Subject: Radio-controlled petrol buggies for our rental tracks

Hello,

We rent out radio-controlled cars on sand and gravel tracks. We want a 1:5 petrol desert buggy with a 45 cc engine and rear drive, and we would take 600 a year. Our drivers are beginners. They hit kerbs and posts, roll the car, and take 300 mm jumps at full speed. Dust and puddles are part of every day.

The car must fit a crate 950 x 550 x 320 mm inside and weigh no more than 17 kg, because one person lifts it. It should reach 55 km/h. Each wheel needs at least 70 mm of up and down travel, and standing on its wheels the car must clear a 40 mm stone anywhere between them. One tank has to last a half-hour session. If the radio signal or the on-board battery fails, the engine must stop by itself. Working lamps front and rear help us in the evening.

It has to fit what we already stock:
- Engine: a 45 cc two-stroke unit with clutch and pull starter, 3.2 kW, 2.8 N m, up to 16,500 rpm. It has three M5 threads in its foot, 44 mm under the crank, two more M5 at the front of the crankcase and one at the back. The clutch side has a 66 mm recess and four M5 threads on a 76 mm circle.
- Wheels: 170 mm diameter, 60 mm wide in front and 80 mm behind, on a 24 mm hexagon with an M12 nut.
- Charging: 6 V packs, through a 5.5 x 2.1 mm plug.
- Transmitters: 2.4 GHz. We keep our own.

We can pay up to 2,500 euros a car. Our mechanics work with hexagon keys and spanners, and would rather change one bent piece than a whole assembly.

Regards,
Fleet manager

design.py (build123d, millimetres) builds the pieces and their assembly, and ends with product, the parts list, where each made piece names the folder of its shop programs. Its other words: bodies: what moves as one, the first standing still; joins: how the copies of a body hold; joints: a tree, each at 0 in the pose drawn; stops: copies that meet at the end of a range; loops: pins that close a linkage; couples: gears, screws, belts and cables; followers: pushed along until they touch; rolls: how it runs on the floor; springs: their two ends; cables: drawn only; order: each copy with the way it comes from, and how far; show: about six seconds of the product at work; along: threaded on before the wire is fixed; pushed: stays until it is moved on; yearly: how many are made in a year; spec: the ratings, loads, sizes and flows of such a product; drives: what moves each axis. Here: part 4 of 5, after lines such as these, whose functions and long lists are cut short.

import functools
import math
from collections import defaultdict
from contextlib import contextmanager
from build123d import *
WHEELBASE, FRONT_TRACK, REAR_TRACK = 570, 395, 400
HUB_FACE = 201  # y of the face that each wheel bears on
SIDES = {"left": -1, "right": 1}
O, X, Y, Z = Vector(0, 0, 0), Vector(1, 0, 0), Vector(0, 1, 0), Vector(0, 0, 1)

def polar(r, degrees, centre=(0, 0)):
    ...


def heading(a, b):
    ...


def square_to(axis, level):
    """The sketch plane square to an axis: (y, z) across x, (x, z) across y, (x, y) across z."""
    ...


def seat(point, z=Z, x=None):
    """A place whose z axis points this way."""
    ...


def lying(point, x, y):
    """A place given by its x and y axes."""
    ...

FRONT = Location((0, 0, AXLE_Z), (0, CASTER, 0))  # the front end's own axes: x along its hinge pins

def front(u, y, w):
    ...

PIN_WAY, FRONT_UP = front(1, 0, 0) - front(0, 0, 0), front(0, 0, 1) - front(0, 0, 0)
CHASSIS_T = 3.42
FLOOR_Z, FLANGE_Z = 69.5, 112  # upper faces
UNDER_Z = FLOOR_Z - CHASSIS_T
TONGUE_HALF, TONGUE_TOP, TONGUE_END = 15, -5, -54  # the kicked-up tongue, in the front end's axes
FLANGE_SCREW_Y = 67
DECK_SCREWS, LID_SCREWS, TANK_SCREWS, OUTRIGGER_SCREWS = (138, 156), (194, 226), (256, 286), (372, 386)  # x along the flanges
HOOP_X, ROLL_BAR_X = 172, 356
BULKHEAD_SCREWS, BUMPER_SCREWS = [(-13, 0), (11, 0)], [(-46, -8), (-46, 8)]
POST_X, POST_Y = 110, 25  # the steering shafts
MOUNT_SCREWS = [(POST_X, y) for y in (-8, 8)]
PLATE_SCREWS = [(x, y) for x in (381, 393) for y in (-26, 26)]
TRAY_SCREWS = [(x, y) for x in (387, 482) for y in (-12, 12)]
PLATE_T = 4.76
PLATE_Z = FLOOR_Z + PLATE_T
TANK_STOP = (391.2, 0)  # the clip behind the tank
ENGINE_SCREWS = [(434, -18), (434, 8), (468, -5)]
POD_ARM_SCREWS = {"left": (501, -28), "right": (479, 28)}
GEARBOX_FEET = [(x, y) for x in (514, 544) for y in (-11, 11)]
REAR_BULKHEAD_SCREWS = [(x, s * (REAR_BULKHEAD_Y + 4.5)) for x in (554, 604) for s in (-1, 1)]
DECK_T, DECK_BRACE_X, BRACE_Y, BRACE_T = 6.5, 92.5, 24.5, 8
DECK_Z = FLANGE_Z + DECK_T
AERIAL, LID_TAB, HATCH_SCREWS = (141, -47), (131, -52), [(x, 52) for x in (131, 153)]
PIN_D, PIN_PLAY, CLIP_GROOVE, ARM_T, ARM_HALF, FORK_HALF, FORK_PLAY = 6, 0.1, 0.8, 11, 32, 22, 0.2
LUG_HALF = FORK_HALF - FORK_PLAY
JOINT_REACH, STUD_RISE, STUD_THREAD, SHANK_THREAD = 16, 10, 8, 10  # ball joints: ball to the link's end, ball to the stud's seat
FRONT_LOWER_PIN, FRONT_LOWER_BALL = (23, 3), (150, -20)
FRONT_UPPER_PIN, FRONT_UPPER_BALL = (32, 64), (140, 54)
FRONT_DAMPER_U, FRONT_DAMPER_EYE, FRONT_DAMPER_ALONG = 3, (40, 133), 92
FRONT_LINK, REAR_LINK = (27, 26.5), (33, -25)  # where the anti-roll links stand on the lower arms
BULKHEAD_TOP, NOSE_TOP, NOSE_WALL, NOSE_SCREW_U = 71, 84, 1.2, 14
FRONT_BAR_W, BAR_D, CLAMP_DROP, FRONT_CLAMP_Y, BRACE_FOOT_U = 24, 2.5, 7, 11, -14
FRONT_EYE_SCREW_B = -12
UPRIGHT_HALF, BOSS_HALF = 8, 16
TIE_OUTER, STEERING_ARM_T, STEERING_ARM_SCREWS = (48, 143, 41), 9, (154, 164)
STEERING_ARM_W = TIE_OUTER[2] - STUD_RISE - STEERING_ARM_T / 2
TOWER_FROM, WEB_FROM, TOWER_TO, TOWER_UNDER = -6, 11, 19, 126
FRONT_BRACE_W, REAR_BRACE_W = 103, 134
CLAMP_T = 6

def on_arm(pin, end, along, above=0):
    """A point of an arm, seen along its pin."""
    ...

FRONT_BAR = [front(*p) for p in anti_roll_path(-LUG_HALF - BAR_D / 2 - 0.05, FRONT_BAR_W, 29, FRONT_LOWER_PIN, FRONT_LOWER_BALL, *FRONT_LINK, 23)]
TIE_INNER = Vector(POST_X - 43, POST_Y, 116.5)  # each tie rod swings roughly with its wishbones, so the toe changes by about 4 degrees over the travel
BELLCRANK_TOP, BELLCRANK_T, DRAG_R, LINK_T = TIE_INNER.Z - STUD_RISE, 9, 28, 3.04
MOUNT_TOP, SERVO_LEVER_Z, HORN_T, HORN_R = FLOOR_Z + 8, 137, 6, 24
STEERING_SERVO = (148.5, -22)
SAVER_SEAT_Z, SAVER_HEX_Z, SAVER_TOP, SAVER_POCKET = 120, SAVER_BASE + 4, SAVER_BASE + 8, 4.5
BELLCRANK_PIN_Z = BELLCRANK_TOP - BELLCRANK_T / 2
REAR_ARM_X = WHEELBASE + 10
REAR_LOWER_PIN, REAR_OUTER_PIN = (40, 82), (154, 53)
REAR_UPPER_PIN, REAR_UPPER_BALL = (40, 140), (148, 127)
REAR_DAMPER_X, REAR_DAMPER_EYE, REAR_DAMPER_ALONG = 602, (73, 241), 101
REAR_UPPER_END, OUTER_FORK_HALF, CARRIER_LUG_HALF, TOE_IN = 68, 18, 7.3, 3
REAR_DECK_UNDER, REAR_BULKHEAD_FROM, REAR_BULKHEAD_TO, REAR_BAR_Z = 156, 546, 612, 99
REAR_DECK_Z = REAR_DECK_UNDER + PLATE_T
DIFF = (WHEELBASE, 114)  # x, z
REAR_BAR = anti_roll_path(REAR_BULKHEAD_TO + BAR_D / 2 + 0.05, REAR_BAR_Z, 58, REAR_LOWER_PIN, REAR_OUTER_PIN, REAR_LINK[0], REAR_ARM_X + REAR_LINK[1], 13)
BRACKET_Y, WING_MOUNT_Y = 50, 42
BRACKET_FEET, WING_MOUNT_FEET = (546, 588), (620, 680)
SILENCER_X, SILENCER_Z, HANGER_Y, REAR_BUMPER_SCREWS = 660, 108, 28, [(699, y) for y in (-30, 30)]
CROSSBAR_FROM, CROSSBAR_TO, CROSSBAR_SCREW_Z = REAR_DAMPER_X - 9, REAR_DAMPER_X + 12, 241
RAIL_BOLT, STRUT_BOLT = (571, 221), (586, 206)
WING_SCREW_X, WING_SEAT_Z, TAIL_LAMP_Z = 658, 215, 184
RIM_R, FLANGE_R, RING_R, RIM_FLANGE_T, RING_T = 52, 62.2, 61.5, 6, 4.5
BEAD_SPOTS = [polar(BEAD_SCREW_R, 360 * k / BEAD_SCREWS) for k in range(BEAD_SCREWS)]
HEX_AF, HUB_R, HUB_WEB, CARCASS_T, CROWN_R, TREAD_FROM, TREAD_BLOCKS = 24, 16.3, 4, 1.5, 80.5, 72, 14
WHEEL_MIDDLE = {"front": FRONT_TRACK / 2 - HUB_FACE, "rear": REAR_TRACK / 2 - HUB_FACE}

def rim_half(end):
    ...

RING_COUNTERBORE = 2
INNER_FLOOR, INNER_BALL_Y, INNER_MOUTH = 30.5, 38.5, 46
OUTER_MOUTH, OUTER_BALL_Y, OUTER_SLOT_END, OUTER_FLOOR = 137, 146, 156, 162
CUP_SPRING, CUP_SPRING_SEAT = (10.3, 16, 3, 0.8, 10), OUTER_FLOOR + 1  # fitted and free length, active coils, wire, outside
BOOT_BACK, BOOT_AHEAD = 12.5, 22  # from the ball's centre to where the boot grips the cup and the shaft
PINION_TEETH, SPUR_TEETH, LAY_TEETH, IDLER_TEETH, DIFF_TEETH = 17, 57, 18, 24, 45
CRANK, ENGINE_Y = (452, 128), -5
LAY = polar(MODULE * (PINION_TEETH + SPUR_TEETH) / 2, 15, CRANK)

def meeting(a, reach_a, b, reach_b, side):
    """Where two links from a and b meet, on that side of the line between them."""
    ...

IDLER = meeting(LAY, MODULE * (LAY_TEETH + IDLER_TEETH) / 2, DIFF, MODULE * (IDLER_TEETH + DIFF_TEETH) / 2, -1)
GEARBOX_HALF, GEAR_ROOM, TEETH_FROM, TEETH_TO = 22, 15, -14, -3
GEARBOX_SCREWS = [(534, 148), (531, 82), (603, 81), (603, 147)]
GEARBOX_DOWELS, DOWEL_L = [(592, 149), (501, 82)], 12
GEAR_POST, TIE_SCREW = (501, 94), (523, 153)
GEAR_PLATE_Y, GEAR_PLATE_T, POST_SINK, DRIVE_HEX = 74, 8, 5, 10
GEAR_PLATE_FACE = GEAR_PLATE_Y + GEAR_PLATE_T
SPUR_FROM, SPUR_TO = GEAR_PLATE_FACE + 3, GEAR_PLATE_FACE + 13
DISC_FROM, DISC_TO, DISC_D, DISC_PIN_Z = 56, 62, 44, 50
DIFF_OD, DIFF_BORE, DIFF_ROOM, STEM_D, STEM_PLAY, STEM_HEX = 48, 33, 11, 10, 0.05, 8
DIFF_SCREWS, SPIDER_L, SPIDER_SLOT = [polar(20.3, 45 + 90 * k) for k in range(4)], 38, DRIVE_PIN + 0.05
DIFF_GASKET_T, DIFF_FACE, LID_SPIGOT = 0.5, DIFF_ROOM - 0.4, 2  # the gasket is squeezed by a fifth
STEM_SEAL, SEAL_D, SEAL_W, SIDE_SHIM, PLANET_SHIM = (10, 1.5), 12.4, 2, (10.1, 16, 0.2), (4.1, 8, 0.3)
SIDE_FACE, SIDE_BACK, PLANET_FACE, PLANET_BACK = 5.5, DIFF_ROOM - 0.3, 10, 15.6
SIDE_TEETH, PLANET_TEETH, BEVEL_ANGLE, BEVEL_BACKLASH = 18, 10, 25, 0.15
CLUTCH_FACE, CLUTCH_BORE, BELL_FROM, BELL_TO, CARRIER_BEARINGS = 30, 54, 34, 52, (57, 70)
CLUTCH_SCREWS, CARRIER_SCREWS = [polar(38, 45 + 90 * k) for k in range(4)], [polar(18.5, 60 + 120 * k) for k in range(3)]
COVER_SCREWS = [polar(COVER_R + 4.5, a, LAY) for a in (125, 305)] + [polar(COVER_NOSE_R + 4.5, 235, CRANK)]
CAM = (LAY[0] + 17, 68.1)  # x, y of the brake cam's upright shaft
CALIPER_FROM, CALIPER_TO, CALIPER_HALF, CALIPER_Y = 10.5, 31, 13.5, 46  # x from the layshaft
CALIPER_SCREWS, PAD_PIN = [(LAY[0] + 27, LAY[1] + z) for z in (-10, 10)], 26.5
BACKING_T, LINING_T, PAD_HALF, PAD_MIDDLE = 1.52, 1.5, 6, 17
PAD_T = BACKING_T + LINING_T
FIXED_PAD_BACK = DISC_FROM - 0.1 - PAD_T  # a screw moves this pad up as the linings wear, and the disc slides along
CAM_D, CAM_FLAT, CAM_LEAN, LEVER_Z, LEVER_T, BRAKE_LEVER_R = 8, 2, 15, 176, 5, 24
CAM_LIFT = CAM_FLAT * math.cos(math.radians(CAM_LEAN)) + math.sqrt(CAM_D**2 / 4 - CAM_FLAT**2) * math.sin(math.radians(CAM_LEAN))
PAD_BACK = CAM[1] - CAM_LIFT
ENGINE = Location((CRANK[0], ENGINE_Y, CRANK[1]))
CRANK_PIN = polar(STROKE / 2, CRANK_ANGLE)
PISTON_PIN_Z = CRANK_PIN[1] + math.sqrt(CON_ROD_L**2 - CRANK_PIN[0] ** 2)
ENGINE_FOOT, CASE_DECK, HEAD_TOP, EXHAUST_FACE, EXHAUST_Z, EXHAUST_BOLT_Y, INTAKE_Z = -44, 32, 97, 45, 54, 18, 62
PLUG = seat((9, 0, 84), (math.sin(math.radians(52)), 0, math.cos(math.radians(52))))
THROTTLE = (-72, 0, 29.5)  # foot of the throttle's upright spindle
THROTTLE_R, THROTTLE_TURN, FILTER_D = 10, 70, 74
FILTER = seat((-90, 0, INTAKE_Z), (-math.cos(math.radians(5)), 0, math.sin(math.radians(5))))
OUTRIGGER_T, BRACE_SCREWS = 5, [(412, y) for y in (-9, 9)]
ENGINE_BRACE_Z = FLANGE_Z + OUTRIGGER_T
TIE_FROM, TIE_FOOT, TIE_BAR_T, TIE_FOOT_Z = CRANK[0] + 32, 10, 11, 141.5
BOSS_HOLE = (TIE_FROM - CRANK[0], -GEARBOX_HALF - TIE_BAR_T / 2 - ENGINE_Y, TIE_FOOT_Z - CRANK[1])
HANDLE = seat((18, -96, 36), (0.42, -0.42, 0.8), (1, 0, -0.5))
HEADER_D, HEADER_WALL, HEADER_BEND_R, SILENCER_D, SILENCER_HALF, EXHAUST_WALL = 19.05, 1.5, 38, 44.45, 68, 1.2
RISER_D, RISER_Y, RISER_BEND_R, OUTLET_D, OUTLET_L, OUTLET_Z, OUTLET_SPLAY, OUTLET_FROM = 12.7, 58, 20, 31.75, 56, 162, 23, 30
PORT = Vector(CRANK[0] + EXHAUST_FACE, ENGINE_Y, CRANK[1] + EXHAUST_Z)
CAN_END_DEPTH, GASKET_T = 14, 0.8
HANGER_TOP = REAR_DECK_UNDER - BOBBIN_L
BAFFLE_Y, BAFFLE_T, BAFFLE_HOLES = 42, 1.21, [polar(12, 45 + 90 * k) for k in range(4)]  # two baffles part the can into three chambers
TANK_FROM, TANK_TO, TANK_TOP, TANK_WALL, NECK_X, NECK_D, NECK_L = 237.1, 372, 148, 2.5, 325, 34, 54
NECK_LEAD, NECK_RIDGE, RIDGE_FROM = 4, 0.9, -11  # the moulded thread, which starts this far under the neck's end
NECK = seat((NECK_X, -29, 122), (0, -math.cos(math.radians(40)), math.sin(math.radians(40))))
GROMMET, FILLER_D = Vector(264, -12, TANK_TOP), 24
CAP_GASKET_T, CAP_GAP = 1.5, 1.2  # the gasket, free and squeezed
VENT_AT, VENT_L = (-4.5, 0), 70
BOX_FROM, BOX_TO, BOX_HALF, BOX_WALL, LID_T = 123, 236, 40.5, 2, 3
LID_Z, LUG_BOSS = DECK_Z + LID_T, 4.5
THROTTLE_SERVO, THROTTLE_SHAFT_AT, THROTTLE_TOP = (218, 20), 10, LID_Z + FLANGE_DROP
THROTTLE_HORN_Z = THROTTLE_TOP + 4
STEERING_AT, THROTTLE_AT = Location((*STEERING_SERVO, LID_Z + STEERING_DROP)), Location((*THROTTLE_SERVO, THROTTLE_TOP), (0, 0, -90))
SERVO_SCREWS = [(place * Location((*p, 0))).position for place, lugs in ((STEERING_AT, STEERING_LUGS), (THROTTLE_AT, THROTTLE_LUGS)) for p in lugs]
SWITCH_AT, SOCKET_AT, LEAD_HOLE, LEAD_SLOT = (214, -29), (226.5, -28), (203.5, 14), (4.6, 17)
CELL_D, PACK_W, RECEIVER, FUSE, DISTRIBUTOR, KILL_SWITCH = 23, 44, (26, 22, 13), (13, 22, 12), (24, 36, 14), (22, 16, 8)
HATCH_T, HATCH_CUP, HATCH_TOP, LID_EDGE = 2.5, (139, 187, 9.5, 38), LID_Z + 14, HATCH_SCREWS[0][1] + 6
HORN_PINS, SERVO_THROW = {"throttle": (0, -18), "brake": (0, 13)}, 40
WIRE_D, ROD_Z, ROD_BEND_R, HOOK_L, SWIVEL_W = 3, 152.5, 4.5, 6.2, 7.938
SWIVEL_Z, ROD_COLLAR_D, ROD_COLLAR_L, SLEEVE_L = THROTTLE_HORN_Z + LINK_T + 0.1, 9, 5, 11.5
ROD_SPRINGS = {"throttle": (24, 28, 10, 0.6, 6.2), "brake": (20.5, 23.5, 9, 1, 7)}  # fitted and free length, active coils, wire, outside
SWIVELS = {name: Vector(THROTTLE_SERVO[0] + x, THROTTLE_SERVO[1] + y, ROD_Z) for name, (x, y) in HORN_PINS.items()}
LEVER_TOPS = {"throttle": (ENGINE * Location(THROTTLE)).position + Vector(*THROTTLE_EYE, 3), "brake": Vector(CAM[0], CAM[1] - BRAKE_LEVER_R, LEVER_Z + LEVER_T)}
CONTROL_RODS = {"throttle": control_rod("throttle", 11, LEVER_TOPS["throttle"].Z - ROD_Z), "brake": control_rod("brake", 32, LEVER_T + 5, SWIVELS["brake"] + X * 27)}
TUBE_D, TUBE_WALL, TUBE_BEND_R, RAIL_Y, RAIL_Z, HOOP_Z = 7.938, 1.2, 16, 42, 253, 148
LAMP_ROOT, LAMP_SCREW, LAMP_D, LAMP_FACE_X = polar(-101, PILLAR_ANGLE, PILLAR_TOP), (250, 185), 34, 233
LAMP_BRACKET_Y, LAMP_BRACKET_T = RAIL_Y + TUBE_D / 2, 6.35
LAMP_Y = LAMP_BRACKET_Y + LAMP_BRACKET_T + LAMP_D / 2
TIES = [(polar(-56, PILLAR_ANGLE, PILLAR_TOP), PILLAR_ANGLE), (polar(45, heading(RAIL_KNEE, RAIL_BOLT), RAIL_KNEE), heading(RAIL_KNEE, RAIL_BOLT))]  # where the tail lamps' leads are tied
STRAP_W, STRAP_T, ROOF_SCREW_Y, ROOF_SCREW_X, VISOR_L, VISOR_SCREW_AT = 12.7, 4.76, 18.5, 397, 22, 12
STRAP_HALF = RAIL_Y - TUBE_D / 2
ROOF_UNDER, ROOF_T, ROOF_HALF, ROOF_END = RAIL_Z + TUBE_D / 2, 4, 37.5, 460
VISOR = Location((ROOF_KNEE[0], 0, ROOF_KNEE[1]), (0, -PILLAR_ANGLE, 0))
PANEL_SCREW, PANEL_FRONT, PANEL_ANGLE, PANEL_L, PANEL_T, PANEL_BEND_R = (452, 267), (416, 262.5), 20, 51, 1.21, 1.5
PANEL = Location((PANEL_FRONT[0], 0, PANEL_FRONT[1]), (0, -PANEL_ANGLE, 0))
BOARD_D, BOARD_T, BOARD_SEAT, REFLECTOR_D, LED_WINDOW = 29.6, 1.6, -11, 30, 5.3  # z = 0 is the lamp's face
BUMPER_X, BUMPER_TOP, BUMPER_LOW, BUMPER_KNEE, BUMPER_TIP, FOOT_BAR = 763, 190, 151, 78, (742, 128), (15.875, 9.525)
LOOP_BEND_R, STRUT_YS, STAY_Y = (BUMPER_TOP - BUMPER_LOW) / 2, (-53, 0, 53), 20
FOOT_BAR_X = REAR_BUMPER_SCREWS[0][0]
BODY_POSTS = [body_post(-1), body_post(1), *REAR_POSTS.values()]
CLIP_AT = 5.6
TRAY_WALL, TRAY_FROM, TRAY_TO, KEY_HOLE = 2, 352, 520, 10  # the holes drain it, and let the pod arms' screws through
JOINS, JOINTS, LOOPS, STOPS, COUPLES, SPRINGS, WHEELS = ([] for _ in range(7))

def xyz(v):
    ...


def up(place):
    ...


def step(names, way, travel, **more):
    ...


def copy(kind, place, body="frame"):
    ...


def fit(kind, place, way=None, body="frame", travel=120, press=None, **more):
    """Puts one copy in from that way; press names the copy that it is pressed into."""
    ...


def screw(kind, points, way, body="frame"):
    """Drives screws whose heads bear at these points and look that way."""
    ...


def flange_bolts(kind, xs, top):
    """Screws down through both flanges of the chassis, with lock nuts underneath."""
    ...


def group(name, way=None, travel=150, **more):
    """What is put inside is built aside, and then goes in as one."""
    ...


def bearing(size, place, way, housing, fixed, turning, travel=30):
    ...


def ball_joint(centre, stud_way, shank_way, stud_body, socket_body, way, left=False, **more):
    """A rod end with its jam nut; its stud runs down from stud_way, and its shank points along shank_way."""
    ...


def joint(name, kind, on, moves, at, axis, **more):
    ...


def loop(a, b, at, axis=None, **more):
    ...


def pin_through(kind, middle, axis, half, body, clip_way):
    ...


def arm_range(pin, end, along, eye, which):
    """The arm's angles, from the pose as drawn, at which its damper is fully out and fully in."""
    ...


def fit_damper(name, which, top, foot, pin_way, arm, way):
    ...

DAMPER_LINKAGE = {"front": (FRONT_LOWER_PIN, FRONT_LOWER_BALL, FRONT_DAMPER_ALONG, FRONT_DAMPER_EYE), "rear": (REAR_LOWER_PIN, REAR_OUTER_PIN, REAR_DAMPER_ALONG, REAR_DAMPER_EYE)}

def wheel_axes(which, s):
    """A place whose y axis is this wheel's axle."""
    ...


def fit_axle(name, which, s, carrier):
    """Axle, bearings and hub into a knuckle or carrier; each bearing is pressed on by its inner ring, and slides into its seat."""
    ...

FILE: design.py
def fit_wheel(name, which, s):
    wheel, axes, title, half = f"{name} wheel", wheel_axes(which, s), which.title(), rim_half(which)
    out, at = Plane(axes).y_dir * s, lambda z, sense=1: axes * seat((0, s * (HUB_FACE + z), 0), Y * s * sense, Z)
    middle = WHEEL_MIDDLE[which]
    with group(wheel, out, 60):
        fit(f"{title} rim", at(0), None, wheel)
        fit(f"{title} foam", at(middle), out, wheel, 100)  # stretched over the rim's flange
        tyre = fit(f"{title} tyre", at(middle), None, wheel, in_place="opened")  # stretched over foam and rim
        for sense in (1, -1):
            place = at(middle + sense * half, sense)
            fit("Bead ring", place, out * sense, wheel, 20)
            screw("Tapping screw 2.9x9.5", [(place * Location((*p, RING_T - RING_COUNTERBORE))).position for p in BEAD_SPOTS], out * sense, wheel)
    fit("Wheel nut", at(HUB_WEB), out, wheel, 30)
    WHEELS.append([wheel, tyre])


# chassis and steering
fit("Chassis", Location())
with group("steering mount", Z):
    MOUNT = fit("Steering mount", Location((POST_X, 0, FLOOR_Z)))
    POST_RINGS = {side: bearing("688", Location((POST_X, s * POST_Y, MOUNT_TOP - 5)), Z, MOUNT, "frame", f"{side} bellcrank")[0] for side, s in SIDES.items()}
screw("Countersunk screw M4x10", [(x, y, UNDER_Z) for x, y in MOUNT_SCREWS], -Z)
POSTS, DRAG_Z = {}, BELLCRANK_TOP - BELLCRANK_T
with group("bellcranks", Z):
    fit("Drag link", lying((POST_X - DRAG_R, -POST_Y, DRAG_Z - LINK_T - 0.1), Y, -X), None, "drag link")
    for side, s in SIDES.items():
        crank, y = f"{side} bellcrank", s * POST_Y
        with group(crank, Z, 30):
            POSTS[side] = fit("Servo post" if s < 0 else "Idler post", Location((POST_X, y, 0)), None, crank)
            lever = fit("Bellcrank", Location((POST_X, y, BELLCRANK_TOP)), Z, crank, 60)
            fit("Pin 3x16", seat((POST_X, y - 8, BELLCRANK_PIN_Z), Y), Y, crank, 25, lever)
        screw("Shoulder screw", [(POST_X - DRAG_R, y, DRAG_Z)], -Z, crank)
        JOINS.append([POST_RINGS[side], POSTS[side], "press"])
        joint(crank, "hinge", "frame", crank, (POST_X, y, BELLCRANK_TOP), Z)
joint("drag link", "hinge", "left bellcrank", "drag link", (POST_X - DRAG_R, -POST_Y, DRAG_Z - LINK_T / 2), Z)

loop("drag link", "right bellcrank", (POST_X - DRAG_R, POST_Y, DRAG_Z - LINK_T / 2), Z)
with group("front deck", Z):
    DECK = fit("Front deck", Location((0, 0, FLANGE_Z)))
    for side, s in SIDES.items():
        JOINS.append([bearing("688", Location((POST_X, s * POST_Y, FLANGE_Z)), -Z, DECK, "frame", f"{side} bellcrank")[0], POSTS[side], "press"])
        fit("Rear brace", Location((0, s * BRACE_Y, 0)), Z)
        screw("Countersunk screw M4x16", [(DECK_BRACE_X, s * BRACE_Y, FLANGE_Z)], -Z)
flange_bolts("Button screw M4x16", DECK_SCREWS, DECK_Z)

# front suspension
fit("Front bulkhead", FRONT, path=[xyz(FRONT_UP * 5), xyz(-PIN_WAY * 120)])
screw("Button screw M5x16", [front(u, y, TONGUE_TOP - CHASSIS_T) for u, y in BULKHEAD_SCREWS], -FRONT_UP)
FRONT_ROLL_BAR = fit("Front anti-roll bar", Location(), -PIN_WAY, travel=60)
for s in (-1, 1):
    fit("Bar clamp", seat(front(-LUG_HALF, s * FRONT_CLAMP_Y, FRONT_BAR_W), -PIN_WAY, FRONT_UP), -PIN_WAY, travel=20)
screw("Button screw M4x12", [front(-LUG_HALF - CLAMP_T, s * FRONT_CLAMP_Y, FRONT_BAR_W + CLAMP_DROP) for s in (-1, 1)], -PIN_WAY)
for side, s in SIDES.items():
    name, out = f"{side} front", Y * s
    knuckle, lower, upper, tie = (f"{name} {part}" for part in ("knuckle", "lower arm", "upper arm", "tie rod"))
    spot = lambda p, u=0: front(u, s * p[0], p[1])
    inner, outer = Vector(TIE_INNER.X, s * TIE_INNER.Y, TIE_INNER.Z), spot(TIE_OUTER[1:], TIE_OUTER[0])
    along = (outer - inner).normalized()
    ball_joint(inner, Z, along, f"{side} bellcrank", tie, Z, left=True)
    fit("Tie rod", seat(inner + along * JOINT_REACH, along, PIN_WAY), along, tie, 15)
    ball_joint(outer, FRONT_UP, -along, knuckle, tie, along)
    fit("Steering arm", lying(front(0, 0, STEERING_ARM_W), PIN_WAY, out), -FRONT_UP, knuckle, 15)
    low_way, high_way = (spot(FRONT_LOWER_BALL) - spot(FRONT_LOWER_PIN)).normalized(), (spot(FRONT_UPPER_BALL) - spot(FRONT_UPPER_PIN)).normalized()
    with group(f"{name} corner", low_way):
        fit("Knuckle", seat(front(0, 0, 0), FRONT_UP, PIN_WAY * s), None, knuckle)
        fit_axle(name, "front", s, knuckle)
        ball_joint(spot(FRONT_LOWER_BALL), FRONT_UP, -low_way, knuckle, lower, None, path=[xyz(FRONT_UP * 9), xyz(-out * 40)])
        ball_joint(spot(FRONT_UPPER_BALL), FRONT_UP, -high_way, knuckle, upper, FRONT_UP)
        fit("Front lower arm", lying(spot(FRONT_LOWER_PIN), low_way, PIN_WAY), -low_way, lower, 15)
        fit("Front upper arm", lying(spot(FRONT_UPPER_PIN), high_way, PIN_WAY), -high_way, upper, 15)
        foot = spot(on_arm(FRONT_LOWER_PIN, FRONT_LOWER_BALL, FRONT_LINK[0], ARM_T / 2), FRONT_LINK[1])
        normal = PIN_WAY.cross(low_way) * s
        fit("Bar link", seat(foot, normal, PIN_WAY), normal, lower, 12)
    screw("Button screw M4x25", [spot((y, STEERING_ARM_W), -UPRIGHT_HALF) for y in STEERING_ARM_SCREWS], -PIN_WAY, knuckle)
    for pin in (FRONT_LOWER_PIN, FRONT_UPPER_PIN):
        pin_through("Hinge pin", spot(pin), -PIN_WAY, ARM_HALF, "frame", out)
    joint(f"{name} suspension", "hinge", "frame", lower, spot(FRONT_LOWER_PIN), PIN_WAY * s, range=arm_range(*DAMPER_LINKAGE["front"], "front"), lifted=True)
    joint(upper, "hinge", "frame", upper, spot(FRONT_UPPER_PIN), PIN_WAY * s)
    joint(f"{name} lower ball", "ball", lower, knuckle, spot(FRONT_LOWER_BALL), FRONT_UP)
    joint(tie, "ball", knuckle, tie, outer, along)
    loop(upper, knuckle, spot(FRONT_UPPER_BALL))
    loop(tie, f"{side} bellcrank", inner)
SPRINGS.append({"copy": FRONT_ROLL_BAR, "from": ["left front lower arm", xyz(FRONT_BAR[0])], "to": ["right front lower arm", xyz(FRONT_BAR[-1])]})
fit("Front bumper", FRONT, FRONT_UP)
screw("Tapping screw 4.2x13", [front(u, y, TONGUE_TOP - CHASSIS_T) for u, y in BUMPER_SCREWS], -FRONT_UP)
fit("Nose", FRONT, FRONT_UP)
screw("Button screw M4x8", [front(NOSE_SCREW_U, 0, NOSE_TOP)], FRONT_UP)

# transmission
fit("Rear plate", Location((0, 0, FLOOR_Z)), Z)
screw("Countersunk screw M4x8", [(x, y, UNDER_Z) for x, y in PLATE_SCREWS], -Z)


def meshed(centre, teeth, mate, mate_teeth, mate_turn):
    """The turn about y that lays a gear's gap on its mate's tooth."""
    line = -heading(mate, centre)
    return line + 180 + 180 / teeth - (mate_turn - line) * mate_teeth / teeth


IDLER_TURN = meshed(IDLER, IDLER_TEETH, DIFF, DIFF_TEETH, 0)
LAY_TURN = meshed(LAY, LAY_TEETH, IDLER, IDLER_TEETH, IDLER_TURN) % (360 / LAY_TEETH) - 100  # with its cross pin upright
BELL_TURN = meshed(CRANK, PINION_TEETH, LAY, SPUR_TEETH, LAY_TURN)


def on_shaft(centre, turn=0, y=0, sense=1):
    return seat((centre[0], y, centre[1]), Y * sense, X) * Rot(0, 0, turn)


def fit_output(side, hub):
    """A bearing, a drive cup with its seal, and its side gear, through one hub of the differential."""
    s, output = SIDES[side], f"{side} output"
    JOINS.append([bearing("6803", on_shaft(DIFF, 0, s * GEAR_ROOM, s), Y * s, None, "frame", "differential")[0], hub, "press"])
    fit("Drive cup", on_shaft(DIFF, sense=s), Y * s, output, 30)
    fit("Stem seal", on_shaft(DIFF, 0, s * (DIFF_ROOM + SEAL_W / 2)), Y * -s, "differential", 30)
    fit("Side shim", on_shaft(DIFF, 0, s * DIFF_ROOM, -s), Y * -s, "differential", 30)
    gear = fit("Side gear", on_shaft(DIFF, sense=s), Y * -s, output, 30)
    fit("Washer M4", on_shaft(DIFF, 0, s * SIDE_FACE, -s), Y * -s, output, 30)
    screw("Button screw M4x8", [(DIFF[0], s * (SIDE_FACE - 0.8), DIFF[1])], Y * -s, output)
    return gear


def fit_gear_shaft(kind, centre, turn, body):
    """Its bearings are pressed on first, and slide into the gearbox's seats."""
    with group(body, Y, 60):
        shaft = fit(kind, on_shaft(centre, turn), None, body)
        JOINS.extend([bearing("6901", on_shaft(centre, 0, s * GEAR_ROOM, s), Y * s, None, "frame", body, 90)[0], shaft, "press"] for s in (-1, 1))
    return shaft


SIDE_GEARS, PLANETS = {}, []
DIFF_MIDDLE, PLANET_WAYS = Vector(DIFF[0], 0, DIFF[1]), (X, Z, -X, -Z)
with group("gearbox", Z):
    LEFT_HALF = fit("Left gearbox half", Location())
    for p in GEARBOX_DOWELS:
        fit("Pin 4x12", on_shaft(p, 0, -DOWEL_L / 2 - 1), Y, travel=20, press=LEFT_HALF)
    with group("differential", Y, 80):  # before the lid goes on it is filled with silicone oil, whose drag limits the slip; the oil is not drawn
        DIFF_GEAR = fit("Differential case", on_shaft(DIFF), None, "differential")
        SIDE_GEARS["left"] = fit_output("left", DIFF_GEAR)
        with group("spider", Y, 30):
            fit("Spider pin", seat(DIFF_MIDDLE, X, -Z), None, "differential")
            fit("Spider pin", seat(DIFF_MIDDLE, Z, -X), Y, "differential", 10)
            for k, way in enumerate(PLANET_WAYS):
                PLANETS.append(fit("Planet gear", seat(DIFF_MIDDLE, way, Y) * Rot(0, 0, 180 / PLANET_TEETH * (1 - k % 2)), way, f"planet {k + 1}", 15))
                fit("Planet shim", seat(DIFF_MIDDLE + way * PLANET_BACK, way), way, "differential", 10)
        fit("Differential gasket", on_shaft(DIFF, 0, (DIFF_FACE + DIFF_ROOM - DIFF_GASKET_T) / 2), Y, "differential", 20)
        with group("differential lid", Y, 40):
            SIDE_GEARS["right"] = fit_output("right", fit("Differential lid", on_shaft(DIFF), None, "differential"))
        screw("Countersunk screw M3x10", [(DIFF[0] + a, 14, DIFF[1] + b) for a, b in DIFF_SCREWS], Y, "differential")
    IDLER_WHEEL = fit_gear_shaft("Idler gear", IDLER, IDLER_TURN, "idler")
    LAY_GEAR = fit_gear_shaft("Layshaft", LAY, LAY_TURN, "layshaft")
    fit("Right gearbox half", Location(), Y)
    screw("Cap screw M4x20", [(x, 12 - GEARBOX_HALF, z) for x, z in GEARBOX_SCREWS], -Y)
screw("Countersunk screw M4x12", [(x, y, FLOOR_Z) for x, y in GEARBOX_FEET], -Z)
for side, s in SIDES.items():
    fit(f"{side.title()} bulkhead", Location(), Y * s, travel=60)
screw("Countersunk screw M4x16", [(x, y, FLOOR_Z) for x, y in REAR_BULKHEAD_SCREWS], -Z)
for name, centre in (("differential", DIFF), ("idler", IDLER), ("layshaft", LAY), ("clutch bell", CRANK), ("crankshaft", CRANK)):
    joint(name, "hinge", "frame", name, (centre[0], {"clutch bell": 66}.get(name, 0), centre[1]), Y)
for side, s in SIDES.items():
    joint(f"{side} output", "hinge", "differential", f"{side} output", DIFF_MIDDLE + Y * s * GEAR_ROOM, Y)
for k, (way, planet) in enumerate(zip(PLANET_WAYS, PLANETS), 1):
    joint(f"planet {k}", "hinge", "differential", f"planet {k}", DIFF_MIDDLE + way * (PLANET_FACE + PLANET_BACK) / 2, way)
    COUPLES.append({"follows": f"planet {k}", "drive": "left output", "ratio": SIDE_TEETH / PLANET_TEETH, "between": [planet, SIDE_GEARS["left"]]})
COUPLES.append({"follows": "right output", "drive": "planet 1", "ratio": -PLANET_TEETH / SIDE_TEETH, "between": [SIDE_GEARS["right"], PLANETS[0]]})

# rear suspension
REAR_ROLL_BAR = fit("Rear anti-roll bar", Location(), X, travel=70)
CLAMP_YS = [y for _, y in REAR_BULKHEAD_SCREWS[:2]]
for y in CLAMP_YS:
    fit("Bar clamp", seat((REAR_BULKHEAD_TO, y, REAR_BAR_Z), X, Z), X, travel=20)
screw("Button screw M4x12", [(REAR_BULKHEAD_TO + CLAMP_T, y, REAR_BAR_Z + CLAMP_DROP) for y in CLAMP_YS], X)
for side, s in SIDES.items():
    name, out, axes = f"{side} rear", Y * s, wheel_axes("rear", s)
    carrier, lower, upper, shaft, wheel = (f"{name} {part}" for part in ("carrier", "lower arm", "upper arm", "half shaft", "wheel"))
    spot, on_axle = lambda p, x=REAR_ARM_X: Vector(x, s * p[0], p[1]), lambda y: (axes * Location((0, s * y, 0))).position
    inner, outer, axle_way, output = spot((INNER_BALL_Y, DIFF[1]), WHEELBASE), on_axle(OUTER_BALL_Y), Plane(axes).y_dir * s, f"{side} output"
    along = (outer - inner).normalized()
    across = Plane(seat(inner, along, X)).x_dir
    fit("Cup buffer", seat(spot((INNER_FLOOR + 1.5, DIFF[1]), WHEELBASE), out), out, output, 30)
    with group(shaft, out, 40):
        dogbone = fit("Half shaft", seat(inner, along, across.cross(along)), None, shaft)
        for ball in (inner, outer):
            fit("Pin 4x22", seat(ball - across * 11, across), across, shaft, 30, dogbone)
    low_way, high_way = (spot(REAR_OUTER_PIN) - spot(REAR_LOWER_PIN)).normalized(), (spot(REAR_UPPER_BALL) - spot(REAR_UPPER_PIN)).normalized()
    with group(lower, low_way, 60):
        fit("Rear lower arm", lying(spot(REAR_LOWER_PIN), low_way, X), None, lower)
        normal = X.cross(low_way) * s
        fit("Bar link", seat(spot(on_arm(REAR_LOWER_PIN, REAR_OUTER_PIN, REAR_LINK[0], ARM_T / 2), REAR_ARM_X + REAR_LINK[1]), normal, X), normal, lower, 12)
    with group(f"{name} corner", out, 160):
        fit(f"{side.title()} carrier", axes, None, carrier)
        fit_axle(name, "rear", s, carrier)
        spring = fit("Cup spring", seat(on_axle(CUP_SPRING_SEAT), -axle_way), -axle_way, wheel, 40)
        ball_joint(spot(REAR_UPPER_BALL, WHEELBASE), Z, -high_way, carrier, upper, Z, left=True)
        for kind in ("Camber link", "Thin nut M6"):
            fit(kind, seat(spot(REAR_UPPER_PIN, WHEELBASE) + high_way * REAR_UPPER_END, high_way), -high_way, upper, 15)
        fit("Rear upper arm", lying(spot(REAR_UPPER_PIN), high_way, X), -high_way, upper, 15)
    pin_through("Carrier pin", spot(REAR_OUTER_PIN, WHEELBASE), X, OUTER_FORK_HALF, lower, -Z)
    for pin in (REAR_LOWER_PIN, REAR_UPPER_PIN):
        pin_through("Hinge pin", spot(pin), X, ARM_HALF, "frame", out)
    joint(f"{name} suspension", "hinge", "frame", lower, spot(REAR_LOWER_PIN), X * s, range=arm_range(*DAMPER_LINKAGE["rear"], "rear"), lifted=True)
    joint(upper, "hinge", "frame", upper, spot(REAR_UPPER_PIN), X * s)
    joint(carrier, "hinge", lower, carrier, spot(REAR_OUTER_PIN, WHEELBASE), X * s)
    loop(upper, carrier, spot(REAR_UPPER_BALL, WHEELBASE))
    joint(shaft, "ball", output, shaft, inner, along)
    SPRINGS.append({"copy": spring, "from": [wheel, xyz(on_axle(CUP_SPRING_SEAT))], "to": [shaft, xyz(on_axle(CUP_SPRING_SEAT - CUP_SPRING[0]))]})
    for cup, ball, cup_way, off_centres, sense in ((output, inner, out, [0.2], 1), (wheel, outer, -axle_way, [0.2, -0.2], -1)):
        for off_centre in off_centres:
            loop(cup, shaft, ball + across * off_centre, cup_way.cross(Z) * s * sense, type="slot", along=xyz(cup_way * s * sense))  # the drive pin runs in the cup's slot
        back, ahead = ball - cup_way * BOOT_BACK, ball + along * sense * BOOT_AHEAD
        SPRINGS.append({"copy": fit("Boot", seat(back, ahead - back), None, shaft, in_place="opened"), "from": [cup, xyz(back)], "to": [shaft, xyz(ahead)]})
SPRINGS.append({"copy": REAR_ROLL_BAR, "from": ["left rear lower arm", xyz(REAR_BAR[0])], "to": ["right rear lower arm", xyz(REAR_BAR[-1])]})

# fuel tank
TANK = fit("Fuel tank", Location(), Z)
for x in TANK_SCREWS:
    for s in (-1, 1):
        fit("Tank clip", seat((x, s * FLANGE_SCREW_Y, FLANGE_Z), Z, X * s), Z, travel=60)
fit("Tank clip", seat((*TANK_STOP, PLATE_Z), Z, -Y), Z, travel=60)
fit("Washer M4", Location((*TANK_STOP, PLATE_Z + 5)), Z, travel=20)
screw("Button screw M4x10", [(*TANK_STOP, PLATE_Z + 5.8)], Z)
flange_bolts("Button screw M4x16", TANK_SCREWS, FLANGE_Z + 5)
PLUG_COPY = fit("Tank grommet", Location(GROMMET), Z, travel=20, press=TANK)
VENT_TUBE = fit("Vent tube", Location(GROMMET + Vector(*VENT_AT)), Z, travel=20, press=PLUG_COPY)
fit("Tank vent", Location(GROMMET + Vector(*VENT_AT, VENT_L)), Z, travel=10, press=VENT_TUBE)
PICKUP = NECK * Location((0, 0, -70.8))
fit("Fuel filter", PICKUP, up(NECK), travel=140)  # it hangs on the black hose, and follows the fuel about the tank's floor

# radio box and linkages
fit("Radio box", Location(), Z)
PACK_AT, DISTRIBUTOR_AT, KILL_SWITCH_AT = (Vector(x, y, FLOOR_Z + BOX_WALL) for x, y in ((162, 15.4), (219, -16), (217, 22)))
JOINS += [[fit(kind, Location(at), Z), "Radio box-1", "glue"] for kind, at in (("Distributor", DISTRIBUTOR_AT), ("Kill switch", KILL_SWITCH_AT))]  # foam tape, which peels off
with group("radio lid", Z):
    LID = fit("Radio lid", Location())
    fit("Switch", Location((*SWITCH_AT, LID_Z)), -Z, travel=25)
    fit("Switch nut", Location((*SWITCH_AT, LID_Z)), Z, travel=20)
    fit("Charge socket", Location((*SOCKET_AT, LID_Z)), Z, travel=20)
    fit("Socket nut", seat((*SOCKET_AT, DECK_Z), -Z, Y), -Z, travel=20)
    fit("Lead grommet", Location((*LEAD_HOLE, LID_Z)), Z, travel=20, press=LID)
    for name, place in (("Steering", STEERING_AT), ("Throttle", THROTTLE_AT)):
        step([copy(f"{name} servo", place), copy(f"{name} servo output", place * Rot(0, 0, 90), f"{name.lower()} horn")], Z, 70)
    screw("Tapping screw 2.9x9.5", [(p.X, p.Y, LID_Z + 3) for p in SERVO_SCREWS], Z)
screw("Button screw M4x8", [(*LID_TAB, LID_Z)], Z)
flange_bolts("Button screw M4x20", LID_SCREWS, LID_Z)
for kind, z in (("Saver seat", 0), ("Saver spring", SAVER_SEAT_Z), ("Servo lever", SERVO_LEVER_Z), ("Saver hub", 0), ("Washer M4", SAVER_TOP)):
    fit(kind, lying((POST_X, -POST_Y, z), Y, -X), Z, "left bellcrank", 40)
screw("Button screw M4x10", [(POST_X, -POST_Y, SAVER_TOP + 0.8)], Z, "left bellcrank")


def secure_horn(at, body):
    fit("Horn washer", Location(at), Z, body, 10)
    screw("Button screw M3x8", [Vector(at) + Z * 0.8], Z, body)


ROD_WAYS = {name: (path[1] - path[0]).normalized() for name, path in CONTROL_RODS.items()}
with group("throttle horn", Z, 40):
    fit("Throttle horn", Location((*THROTTLE_SERVO, THROTTLE_HORN_Z)), None, "throttle horn")
    for name, p in SWIVELS.items():
        fit("Swivel", seat((p.X, p.Y, SWIVEL_Z), Z, ROD_WAYS[name]), Z, f"{name} swivel", 20)
        screw("Shoulder screw", [(p.X, p.Y, SWIVEL_Z)], -Z, f"{name} swivel")
secure_horn((*THROTTLE_SERVO, THROTTLE_HORN_Z + LINK_T), "throttle horn")
joint("throttle and brake", "hinge", "frame", "throttle horn", THROTTLE_AT.position, -Z, range=[-SERVO_THROW, SERVO_THROW])  # forward it pulls the throttle, back the brake


def fit_rod(name, sprung, lever):
    """A rod with its two collars and its spring, which lies behind the swivel (+1) or ahead of it (-1)."""
    rod, swivel, centre, way, length = f"{name} rod", f"{name} swivel", SWIVELS[name], ROD_WAYS[name], ROD_SPRINGS[name][0]
    at = lambda side, off=0: seat(centre + way * side * (SWIVEL_W / 2 + off), way * side, Z)

    def thread_on(side):
        """What lies on one side of the swivel goes on over the rod's tip."""
        parts = [(f"{name.title()} spring", 0), ("Spring collar", length)] if side == sprung else [("Rod collar", 0)]
        for kind, off in parts[::-side]:
            piece = fit(kind, at(side, off), -way, rod, 50)
            if "collar" in kind:
                screw("Set screw M3x3", [(at(side, off) * Location((WIRE_D / 2 + 3, 0, ROD_COLLAR_L / 2))).position], Z, rod)
            else:
                SPRINGS.append({"copy": piece, "from": [swivel, xyz(at(side).position)], "to": [rod, xyz(at(side, length).position)]})

    with group(rod, path=[xyz(way * ((centre - CONTROL_RODS[name][0]).length + SWIVEL_W)), xyz(Z * 100)]):
        fit(f"{name.title()} rod", Location(), None, rod)
        thread_on(1)
    thread_on(-1)
    joint(swivel, "hinge", "throttle horn", swivel, (centre.X, centre.Y, THROTTLE_HORN_Z + LINK_T / 2), Z)
    joint(rod, "slide", swivel, rod, centre, way * -sprung)
    loop(rod, lever, LEVER_TOPS[name] - Z * 1.5, Z)


def lever_turn(name, pivot, servo):
    """How far a lever turns about z for this angle of the servo, while its rod's collar lies on the swivel."""
    eye, pin = tuple(LEVER_TOPS[name])[:2], tuple(SWIVELS[name])[:2]
    swung = polar(math.dist(THROTTLE_SERVO, pin), heading(THROTTLE_SERVO, pin) - servo, THROTTLE_SERVO)
    moved = meeting(pivot, math.dist(pivot, eye), swung, math.dist(pin, eye), math.copysign(1, pivot[1] - eye[1]))
    return round(heading(pivot, moved) - heading(pivot, eye), 2)


def secure_hook(name):
    fit("Lock nut M3", Location(LEVER_TOPS[name] + Z * 0.3), Z, f"{name} rod", HOOK_L + 0.5)


# engine, clutch, gears and brake
ENGINE_PARTS = {"Crankcase": ENGINE, "Cylinder": ENGINE, "Fan cover": ENGINE, "Cylinder shroud": ENGINE, "Recoil starter": ENGINE, "Starter handle": ENGINE * HANDLE,
                "Ignition coil": ENGINE, "Spark plug": ENGINE * PLUG, "Plug cap": ENGINE * PLUG, "Stop button": ENGINE, "Intake block": ENGINE, "Carburettor": ENGINE,
                "Filter base": ENGINE, "Filter foam": ENGINE * FILTER, "Filter cap": ENGINE * FILTER}
BIG_END, SMALL_END = ENGINE.position + Vector(CRANK_PIN[0], 0, CRANK_PIN[1]), ENGINE.position + Z * PISTON_PIN_Z
fit_rod("throttle", 1, "throttle")
for x, y in ENGINE_SCREWS:
    fit("Engine spacer", Location((x, y, PLATE_Z)), Z)
for side, s in SIDES.items():
    fit(f"{side.title()} outrigger", Location(), Y * s, travel=60)
with group("engine", Z, 200):
    step([*(copy(kind, place) for kind, place in ENGINE_PARTS.items()), *(copy("Main bearing", ENGINE * seat(O, Y * s)) for s in (-1, 1)),
          *(copy(kind, ENGINE, "crankshaft") for kind in ("Crankshaft", "Flywheel", "Clutch shoes")), copy("Con rod", seat(BIG_END, SMALL_END - BIG_END, X), "con rod"),
          copy("Piston", Location(SMALL_END), "piston"), copy("Throttle lever", ENGINE * Location(THROTTLE), "throttle")], None, 0)
    fit("Engine brace", Location((0, 0, ENGINE_BRACE_Z)), -X, travel=60)
    screw("Cap screw M5x16", [(x, y, ENGINE_BRACE_Z) for x, y in BRACE_SCREWS], -Z)
    fit("Engine tie", Location((0, -GEARBOX_HALF - TIE_BAR_T / 2, 0)), X, travel=30)
    screw("Cap screw M5x20", [ENGINE.position + Vector(BOSS_HOLE) + X * TIE_FOOT], X)
# these eight screws are drawn tight only once the gear plate is on
screw("Button screw M5x25", [(x, y, FLOOR_Z) for x, y in ENGINE_SCREWS], -Z)
flange_bolts("Button screw M4x20", OUTRIGGER_SCREWS, ENGINE_BRACE_Z + PLATE_T)
screw("Cap screw M5x20", [(TIE_SCREW[0], -GEARBOX_HALF - TIE_BAR_T, TIE_SCREW[1])], -Y)
secure_hook("throttle")
SPINDLE = (ENGINE * Location(THROTTLE)).position
joint("throttle", "hinge", "frame", "throttle", SPINDLE, Z, range=[0, THROTTLE_TURN + 2], after={"throttle and brake": 0})  # a finger can also open it, against the rod's spring
joint("con rod", "hinge", "crankshaft", "con rod", BIG_END, Y)
joint("piston", "slide", "frame", "piston", SMALL_END, Z)
loop("con rod", "piston", SMALL_END, Y)
with group("clutch carrier", Y, 120):
    fit("Clutch carrier", on_shaft(CRANK))
    with group("clutch bell", -Y, 80):
        BELL = fit("Clutch bell", on_shaft(CRANK, BELL_TURN), None, "clutch bell")
        BELL_RINGS = [bearing("6901", on_shaft(CRANK, 0, CARRIER_BEARINGS[0]), Y, None, "frame", "clutch bell", 45)[0]]
        fit("Bearing spacer", on_shaft(CRANK, 0, CARRIER_BEARINGS[0] + 6), Y, "clutch bell", 45)
    BELL_RINGS.append(bearing("6901", on_shaft(CRANK, 0, CARRIER_BEARINGS[1]), Y, None, "frame", "clutch bell")[0])
    JOINS += [[ring, BELL, "press"] for ring in BELL_RINGS]
screw("Cap screw M5x12", [(CRANK[0] + a, CLUTCH_FACE + 5, CRANK[1] + b) for a, b in CLUTCH_SCREWS], Y)
fit("Pin 3x16", on_shaft(LAY, LAY_TURN, DISC_PIN_Z) * seat((-8, 0, 0), X), Plane(on_shaft(LAY, LAY_TURN)).x_dir, "layshaft", 25, LAY_GEAR)
DISC = fit("Brake disc", on_shaft(LAY, LAY_TURN), Y, "layshaft", 60)
PADS, LININGS = [], []
with group("caliper", Z, 80):
    CALIPER = fit("Caliper", Location((LAY[0], 0, LAY[1])))
    CAM_PLACE = Location((*CAM, 0), (0, 0, -90 - CAM_LEAN))
    BRAKE_CAM_COPY = fit("Brake cam", CAM_PLACE, Z, "brake cam", 40)
    for y, way, body in ((FIXED_PAD_BACK, Y, "frame"), (PAD_BACK, -Y, "brake pad")):
        with group(f"pad {len(PADS) + 1}", X, 30):
            PADS.append(fit("Brake pad", seat((LAY[0], y, LAY[1]), way, X), None, body))
            LININGS.append(fit("Brake lining", seat(Vector(LAY[0], y, LAY[1]) + way * BACKING_T, way, X), way, body, 10))
            JOINS.append([LININGS[-1], PADS[-1], "glue"])  # phenolic adhesive, cured hot
    fit("Pin 3x28", seat((LAY[0] + PAD_PIN, CALIPER_Y, LAY[1]), Y), -Y, travel=35, press=CALIPER)
    with group("pad adjuster", -Y, 14):
        fit("Hexagon bolt M4x12", seat((LAY[0] + PAD_MIDDLE, FIXED_PAD_BACK - 12, LAY[1]), -Y))
        fit("Thin nut M4", seat((LAY[0] + PAD_MIDDLE, CALIPER_Y, LAY[1]), -Y), Y, travel=12)
fit_rod("brake", -1, "brake cam")
fit("Brake lever", CAM_PLACE * Location((0, 0, LEVER_Z)), Z, "brake cam", 20)
screw("Set screw M3x5", [(CAM_PLACE * Location((0, CAM_FLAT + 5, LEVER_Z + LEVER_T / 2))).position], Plane(CAM_PLACE).y_dir, "brake cam")
secure_hook("brake")
BITE = round(math.degrees(math.asin((CAM[1] - PAD_T - DISC_TO) / (CAM_D / 2)) - math.asin(CAM_LIFT / (CAM_D / 2))), 1)  # the cam's turn until the pad meets the disc
joint("brake cam", "hinge", "frame", "brake cam", (*CAM, LAY[1]), -Z, range=[-lever_turn("brake", CAM, SERVO_THROW), BITE], after={"brake rod": 0, "throttle rod": 0})
STOPS.append({"joint": "brake cam", "at": BITE, "between": [LININGS[1], DISC]})
joint("brake pad", "slide", "frame", "brake pad", (LAY[0] + PAD_PIN, PAD_BACK, LAY[1]), -Y)
fit("Gear post", on_shaft(GEAR_POST, 0, GEARBOX_HALF), Y)
with group("gear plate", Y, 40):
    JOINS.append([bearing("6901", on_shaft(LAY, 0, GEAR_PLATE_Y), -Y, fit("Gear plate", Location()), "frame", "layshaft")[0], LAY_GEAR, "glue"])  # retaining compound
screw("Countersunk screw M4x16", [(x, GEAR_PLATE_FACE, z) for x, z in CALIPER_SCREWS], Y)
screw("Button screw M4x16", [(CRANK[0] + a, GEAR_PLATE_FACE, CRANK[1] - b) for a, b in CARRIER_SCREWS], Y)
screw("Cap screw M5x65", [(GEAR_POST[0], GEAR_PLATE_FACE - POST_SINK, GEAR_POST[1])], Y)
fit("Bell spacer", on_shaft(CRANK, 0, CARRIER_BEARINGS[1] + 6), Y, "clutch bell", 30)
GEARS = []
for kind, centre, turn, body in (("Pinion", CRANK, BELL_TURN, "clutch bell"), ("Spur gear", LAY, LAY_TURN, "layshaft")):
    GEARS.append(fit(kind, on_shaft(centre, turn), Y, body, 20))
    fit("Gear washer", on_shaft(centre, 0, SPUR_TO), Y, body, 10)
    screw("Button screw M5x10", [(centre[0], SPUR_TO + 1.2, centre[1])], Y, body)
fit("Gear cover", Location((0, GEAR_PLATE_FACE, 0)), Y, travel=40)
screw("Button screw M4x10", [(x, GEAR_PLATE_FACE + 3, z) for x, z in COVER_SCREWS], Y)
COUPLES += [{"follows": "idler", "drive": "differential", "ratio": -DIFF_TEETH / IDLER_TEETH, "between": [IDLER_WHEEL, DIFF_GEAR]},
            {"follows": "layshaft", "drive": "idler", "ratio": -IDLER_TEETH / LAY_TEETH, "between": [LAY_GEAR, IDLER_WHEEL]},
            {"follows": "clutch bell", "drive": "layshaft", "ratio": -SPUR_TEETH / PINION_TEETH, "between": GEARS},
            {"follows": "crankshaft", "drive": "clutch bell", "ratio": 1, "between": ["Clutch shoes-1", BELL], "friction": True}]  # the clutch as it is above 8,000 rpm; at idle its shoes draw in and it runs free

# rear deck, shock brackets and exhaust
with group("rear deck", Z):
    fit("Rear deck", Location((0, 0, REAR_DECK_UNDER)))
    for s in (-1, 1):
        fit("Shock bracket", Location((0, s * BRACKET_Y, 0)), Z)
        mount = fit("Wing mount", Location((0, s * WING_MOUNT_Y, 0)), Z)
        JOINS.append([fit("Tail lamp", seat((WING_MOUNT_FEET[1] + 7, s * WING_MOUNT_Y, TAIL_LAMP_Z), X), X, travel=20), mount, "glue"])
        screw("Countersunk screw M4x12", [*((x, s * BRACKET_Y, REAR_DECK_UNDER) for x in BRACKET_FEET), *((x, s * WING_MOUNT_Y, REAR_DECK_UNDER) for x in WING_MOUNT_FEET)], -Z)
        screw("Button screw M4x16", [(STRUT_BOLT[0], s * (BRACKET_Y + BRACE_T / 2), STRUT_BOLT[1])], Y * s)
screw("Button screw M4x16", [(x, y, REAR_DECK_Z) for x, y in REAR_BULKHEAD_SCREWS], Z)
fit("Exhaust gasket", seat(PORT, X, Y), X, travel=30)
with group("exhaust", X, 250):
    CAN = fit("Silencer", Location((SILENCER_X, 0, SILENCER_Z)))
    PIPE = fit("Header", Location(), Z, travel=30)
    SEAMS = [(PIPE, CAN), (fit("Exhaust flange", seat(PORT + X * GASKET_T, X, Y), -X, travel=20), PIPE)]
    for s in (-1, 1):
        SEAMS.append((fit("Baffle", seat((SILENCER_X, s * BAFFLE_Y, SILENCER_Z), Y * s), Y * s, travel=35), CAN))
        SEAMS.append((fit("Silencer end", seat((SILENCER_X, s * SILENCER_HALF, SILENCER_Z), Y * s), Y * s, travel=20), CAN))
        SEAMS.append((fit("Hanger", Location((SILENCER_X, s * HANGER_Y, 0)), Z, travel=15), CAN))
        splay = Location((SILENCER_X, s * RISER_Y, 0), (0, 0, s * OUTLET_SPLAY))
        riser, back = fit("Riser", splay, Z, travel=20), Plane(splay).x_dir
        at = lambda x, sense=1: splay * seat((OUTLET_FROM + x, 0, OUTLET_Z), X * sense)
        cap, outlet = fit("Outlet cap", at(0, -1), back, travel=20), fit("Outlet", at(0), back, travel=20)
        SEAMS += [(riser, CAN), (cap, riser), (outlet, cap), (fit("Outlet cap", at(OUTLET_L), back, travel=20), outlet)]
    for s in (-1, 1):
        fit("Exhaust mount", Location((SILENCER_X, s * HANGER_Y, HANGER_TOP)), Z, travel=12)
JOINS += [[*seam, "weld"] for seam in SEAMS]  # TIG
screw("Cap screw M5x16", [PORT + Vector(GASKET_T + PLATE_T, s * EXHAUST_BOLT_Y, 0) for s in (-1, 1)], X)
screw("Button screw M4x10", [(SILENCER_X, s * HANGER_Y, REAR_DECK_Z) for s in (-1, 1)], Z)

# cage
fit("Roll bar", Location(), Z, travel=200)

with group("cage", Z, 200):
    RAILS = [fit("Cage rail", Location((0, -RAIL_Y, 0)))]
    STRAPS = [fit("Roof strap", place, Z, travel=30) for place in (VISOR * Location((-VISOR_SCREW_AT, 0, 0)), Location((ROOF_SCREW_X, 0, ROOF_UNDER)))]
    RAILS.append(fit("Cage rail", Location((0, RAIL_Y, 0)), Y, travel=30))
    for rail, s in zip(RAILS, (-1, 1)):
        leg = fit("Cage leg", Location((HOOP_X, 0, 0), (0, 0, 90 - 90 * s)), -X, travel=20)
        eye = fit("Rail eye", seat((RAIL_BOLT[0], s * RAIL_Y, RAIL_BOLT[1]), Y), Y * s, travel=20)
        tab = fit("Lamp bracket", square_to("y", s * LAMP_BRACKET_Y + (s > 0) * LAMP_BRACKET_T).location, Y * s, travel=20)
        JOINS += [[rail, other, "weld"] for other in (leg, *STRAPS, eye, tab)]  # TIG
screw("Cap screw M4x12", [(x, s * FLANGE_SCREW_Y, FLANGE_Z - CHASSIS_T) for x in (HOOP_X, ROLL_BAR_X) for s in (-1, 1)], -Z)
for s in (-1, 1):
    screw("Button screw M4x25", [(RAIL_BOLT[0], s * (BRACKET_Y + BRACE_T / 2), RAIL_BOLT[1])], Y * s)
    fit("Lock nut M4", seat((RAIL_BOLT[0], s * STRAP_HALF, RAIL_BOLT[1]), Y * -s), Y * -s, travel=12)

# pack, hatch and steering horn go in under the finished cage, as they do when the pack is changed
TIPPED = {"at": xyz(PACK_AT + Vector(CELL_D, 0, CELL_D / 2 + 0.2)), "axis": xyz(Y), "angle": 25}
JOINS.append([fit("Battery pack", Location(PACK_AT), turn=TIPPED, path=[[0, 0, 30], [-13, 0, 13], [0, 0, 150]]), "Radio box-1", "glue"])  # hook-and-loop tape
RECEIVER_AT, FUSE_AT = (Vector(x, (HATCH_CUP[2] + HATCH_CUP[3]) / 2, HATCH_TOP - BOX_WALL) for x in (155, 177))
with group("hatch", path=[[-5, 0, 14.5], [0, -5, 7.5], [-10, 0, 0], [0, 0, 150]]):
    HATCH = fit("Hatch", Location())
    JOINS += [[fit(kind, seat(at, -Z), -Z, travel=30), HATCH, "glue"] for kind, at in (("Receiver", RECEIVER_AT), ("Fuse", FUSE_AT))]  # foam tape, which peels off
screw("Button screw M4x12", [(*p, LID_Z + HATCH_T) for p in HATCH_SCREWS], Z)
fit("Steering horn", lying((*STEERING_SERVO, SERVO_LEVER_Z), Y, -X), Z, "steering horn", 20)
secure_horn((*STEERING_SERVO, SERVO_LEVER_Z + HORN_T), "steering horn")
LINK_ENDS = [Vector(x, y + HORN_R, SERVO_LEVER_Z + HORN_T) for x, y in (STEERING_SERVO, (POST_X, -POST_Y))]
fit("Servo link", seat(LINK_ENDS[0] + Z * 0.1, Z, LINK_ENDS[1] - LINK_ENDS[0]), Z, "servo link", 20)
for kind, end, body in zip(("Shoulder screw", "Long shoulder screw"), LINK_ENDS, ("steering horn", "left bellcrank")):
    screw(kind, [end], Z, body)
joint("steering", "hinge", "frame", "steering horn", STEERING_AT.position, Z, range=[-35, 35])
joint("servo link", "hinge", "steering horn", "servo link", LINK_ENDS[0] + Z * LINK_T / 2, Z)
loop("servo link", "left bellcrank", LINK_ENDS[1] + Z * LINK_T / 2, Z)

# undertray and body
for side, s in SIDES.items():
    fit(f"{side.title()} pod arm", Location(), Y * s)
screw("Countersunk screw M4x12", [(x, y, FLOOR_Z) for x, y in POD_ARM_SCREWS.values()], -Z)
for x, y in TRAY_SCREWS[2:]:
    fit("Tray spacer", Location((x, y, UNDER_Z)), -Z, travel=20)
fit("Undertray", Location(), -Z)
screw("Button screw M4x10", [(x, y, UNDER_Z - TRAY_WALL) for x, y in TRAY_SCREWS], -Z)
fit("Body", Location(), Z, travel=200, aside={"Starter handle-1": xyz(up(HANDLE) * 200)})  # the handle is drawn up on its cord
for post in BODY_POSTS:
    JOINS.append([fit("Body post", post, up(post), travel=25), fit("Body clip", post * Location((0, 0, CLIP_AT)), -Plane(post).x_dir, travel=20), "clamp"])
FILLER = NECK * Location((0, 0, NECK_L + CAP_GAP))
with group("fuel cap", up(NECK), 16, lead=NECK_LEAD, at=xyz(FILLER.position)):
    JOINS.append([fit("Fuel cap", FILLER, None, "fuel cap"), fit("Cap gasket", FILLER * Location((0, 0, -CAP_GASKET_T)), -up(NECK), "fuel cap", 20), "glue"])
joint("fuel cap", "screw", "frame", "fuel cap", FILLER.position, up(NECK), pitch=NECK_LEAD, range=[0, 900], comes_out=True)
AERIAL_TUBE = fit("Aerial tube", Location((*AERIAL, 0)), Z, press=DECK)
fit("Aerial cap", Location((*AERIAL, 0)), Z, travel=20, press=AERIAL_TUBE)

# dampers, front tower and crossbar
for side, s in SIDES.items():
    top, foot = (front(FRONT_DAMPER_U, s * y, w) for y, w in (FRONT_DAMPER_EYE, on_arm(*DAMPER_LINKAGE["front"][:3])))
    fit_damper(f"{side} front", "front", top, foot, PIN_WAY, f"{side} front lower arm", top - foot)
    screw("Cap screw M5x30", [foot + PIN_WAY * (FRONT_EYE_SCREW_B - FRONT_DAMPER_U)], -PIN_WAY, f"{side} front lower arm")
    top, foot = (Vector(REAR_DAMPER_X, s * y, z) for y, z in (REAR_DAMPER_EYE, on_arm(*DAMPER_LINKAGE["rear"][:3])))
    fit_damper(f"{side} rear", "rear", top, foot, X, f"{side} rear lower arm", top - foot)
    screw("Cap screw M5x25", [foot + X * (REAR_ARM_X + ARM_HALF - REAR_DAMPER_X)], X, f"{side} rear lower arm")
    fit("Front brace", FRONT * Location((0, s * BRACE_Y, 0)), FRONT_UP)
screw("Cap screw M4x12", [front(BRACE_FOOT_U, s * BRACE_Y, BULKHEAD_TOP + 5) for s in (-1, 1)], FRONT_UP)
fit("Front tower", FRONT, FRONT_UP)
screw("Button screw M4x16", [front(TOWER_TO, s * BRACE_Y, FRONT_BRACE_W) for s in (-1, 1)], PIN_WAY)
screw("Cap screw M4x30", [front(TOWER_FROM, s * BRACE_Y, REAR_BRACE_W) for s in (-1, 1)], -PIN_WAY)
screw("Cap screw M5x25", [front(TOWER_FROM, s * FRONT_DAMPER_EYE[0], FRONT_DAMPER_EYE[1]) for s in (-1, 1)], -PIN_WAY)
fit("Crossbar", Location(), Z)
screw("Cap screw M4x30", [(CROSSBAR_TO, s * BRACKET_Y, CROSSBAR_SCREW_Z) for s in (-1, 1)], X)
screw("Cap screw M5x20", [(CROSSBAR_FROM, s * REAR_DAMPER_EYE[0], REAR_DAMPER_EYE[1]) for s in (-1, 1)], -X)

# roof, lamps, bumper, wing and wheels
fit("Roof", Location(), Z)
screw("Button screw M4x8", [(ROOF_SCREW_X, s * ROOF_SCREW_Y, ROOF_UNDER + ROOF_T) for s in (-1, 1)], Z)
screw("Button screw M4x8", [(VISOR * Location((-VISOR_SCREW_AT, s * ROOF_SCREW_Y, ROOF_T))).position for s in (-1, 1)], up(VISOR))
fit("Roof panel", PANEL, Z)
for side, s in SIDES.items():
    screw("Button screw M4x8", [(PANEL_SCREW[0], s * (ROOF_HALF + PANEL_T), PANEL_SCREW[1])], Y * s)
    lamp = seat((LAMP_FACE_X, s * LAMP_Y, LAMP_SCREW[1]), -X, Y * -s)
    with group(f"{side} lamp", Y * s, 80):
        housing = fit("Lamp housing", lamp)
        fit("Lamp board", lamp * Location((0, 0, BOARD_SEAT)), -X, travel=20)  # a bead of silicone, not drawn, holds and seals its lead in the housing
        fit("Reflector", lamp, -X, travel=20, press=housing)
    fit("Button screw M4x12", seat((LAMP_SCREW[0], s * LAMP_BRACKET_Y, LAMP_SCREW[1]), Y * -s), path=[xyz(Y * -s * 24), xyz(Z * 110)])
    for (x, z), slope in TIES:
        along = Vector(*polar(1, slope)).rotate(Axis.X, 90)
        JOINS.append([fit("Cable tie", seat((x, s * RAIL_Y, z), along, Y * -s), in_place="tied"), RAILS[s > 0], "tie"])
with group("rear bumper", X, 100):
    LOOP = fit("Bumper loop", Location())
    JOINS += [[fit("Bumper strut", Location((BUMPER_X, y, BUMPER_LOW + TUBE_D / 2)), X, travel=20), LOOP, "weld"] for y in STRUT_YS]
    STAYS = [fit("Bumper stay", Location((0, s * STAY_Y, BUMPER_LOW), (90 - 90 * s, 0, 0)) * Location((0, 0, -BUMPER_LOW)), -X, travel=20) for s in (-1, 1)]
    FOOT = fit("Bumper foot", Location((FOOT_BAR_X, 0, REAR_DECK_UNDER)), -X, travel=20)
    JOINS += [[stay, other, "weld"] for stay in STAYS for other in (LOOP, FOOT)]  # MIG
screw("Button screw M4x12", [(x, y, REAR_DECK_Z) for x, y in REAR_BUMPER_SCREWS], Z)
fit("Wing", Location(), Z)
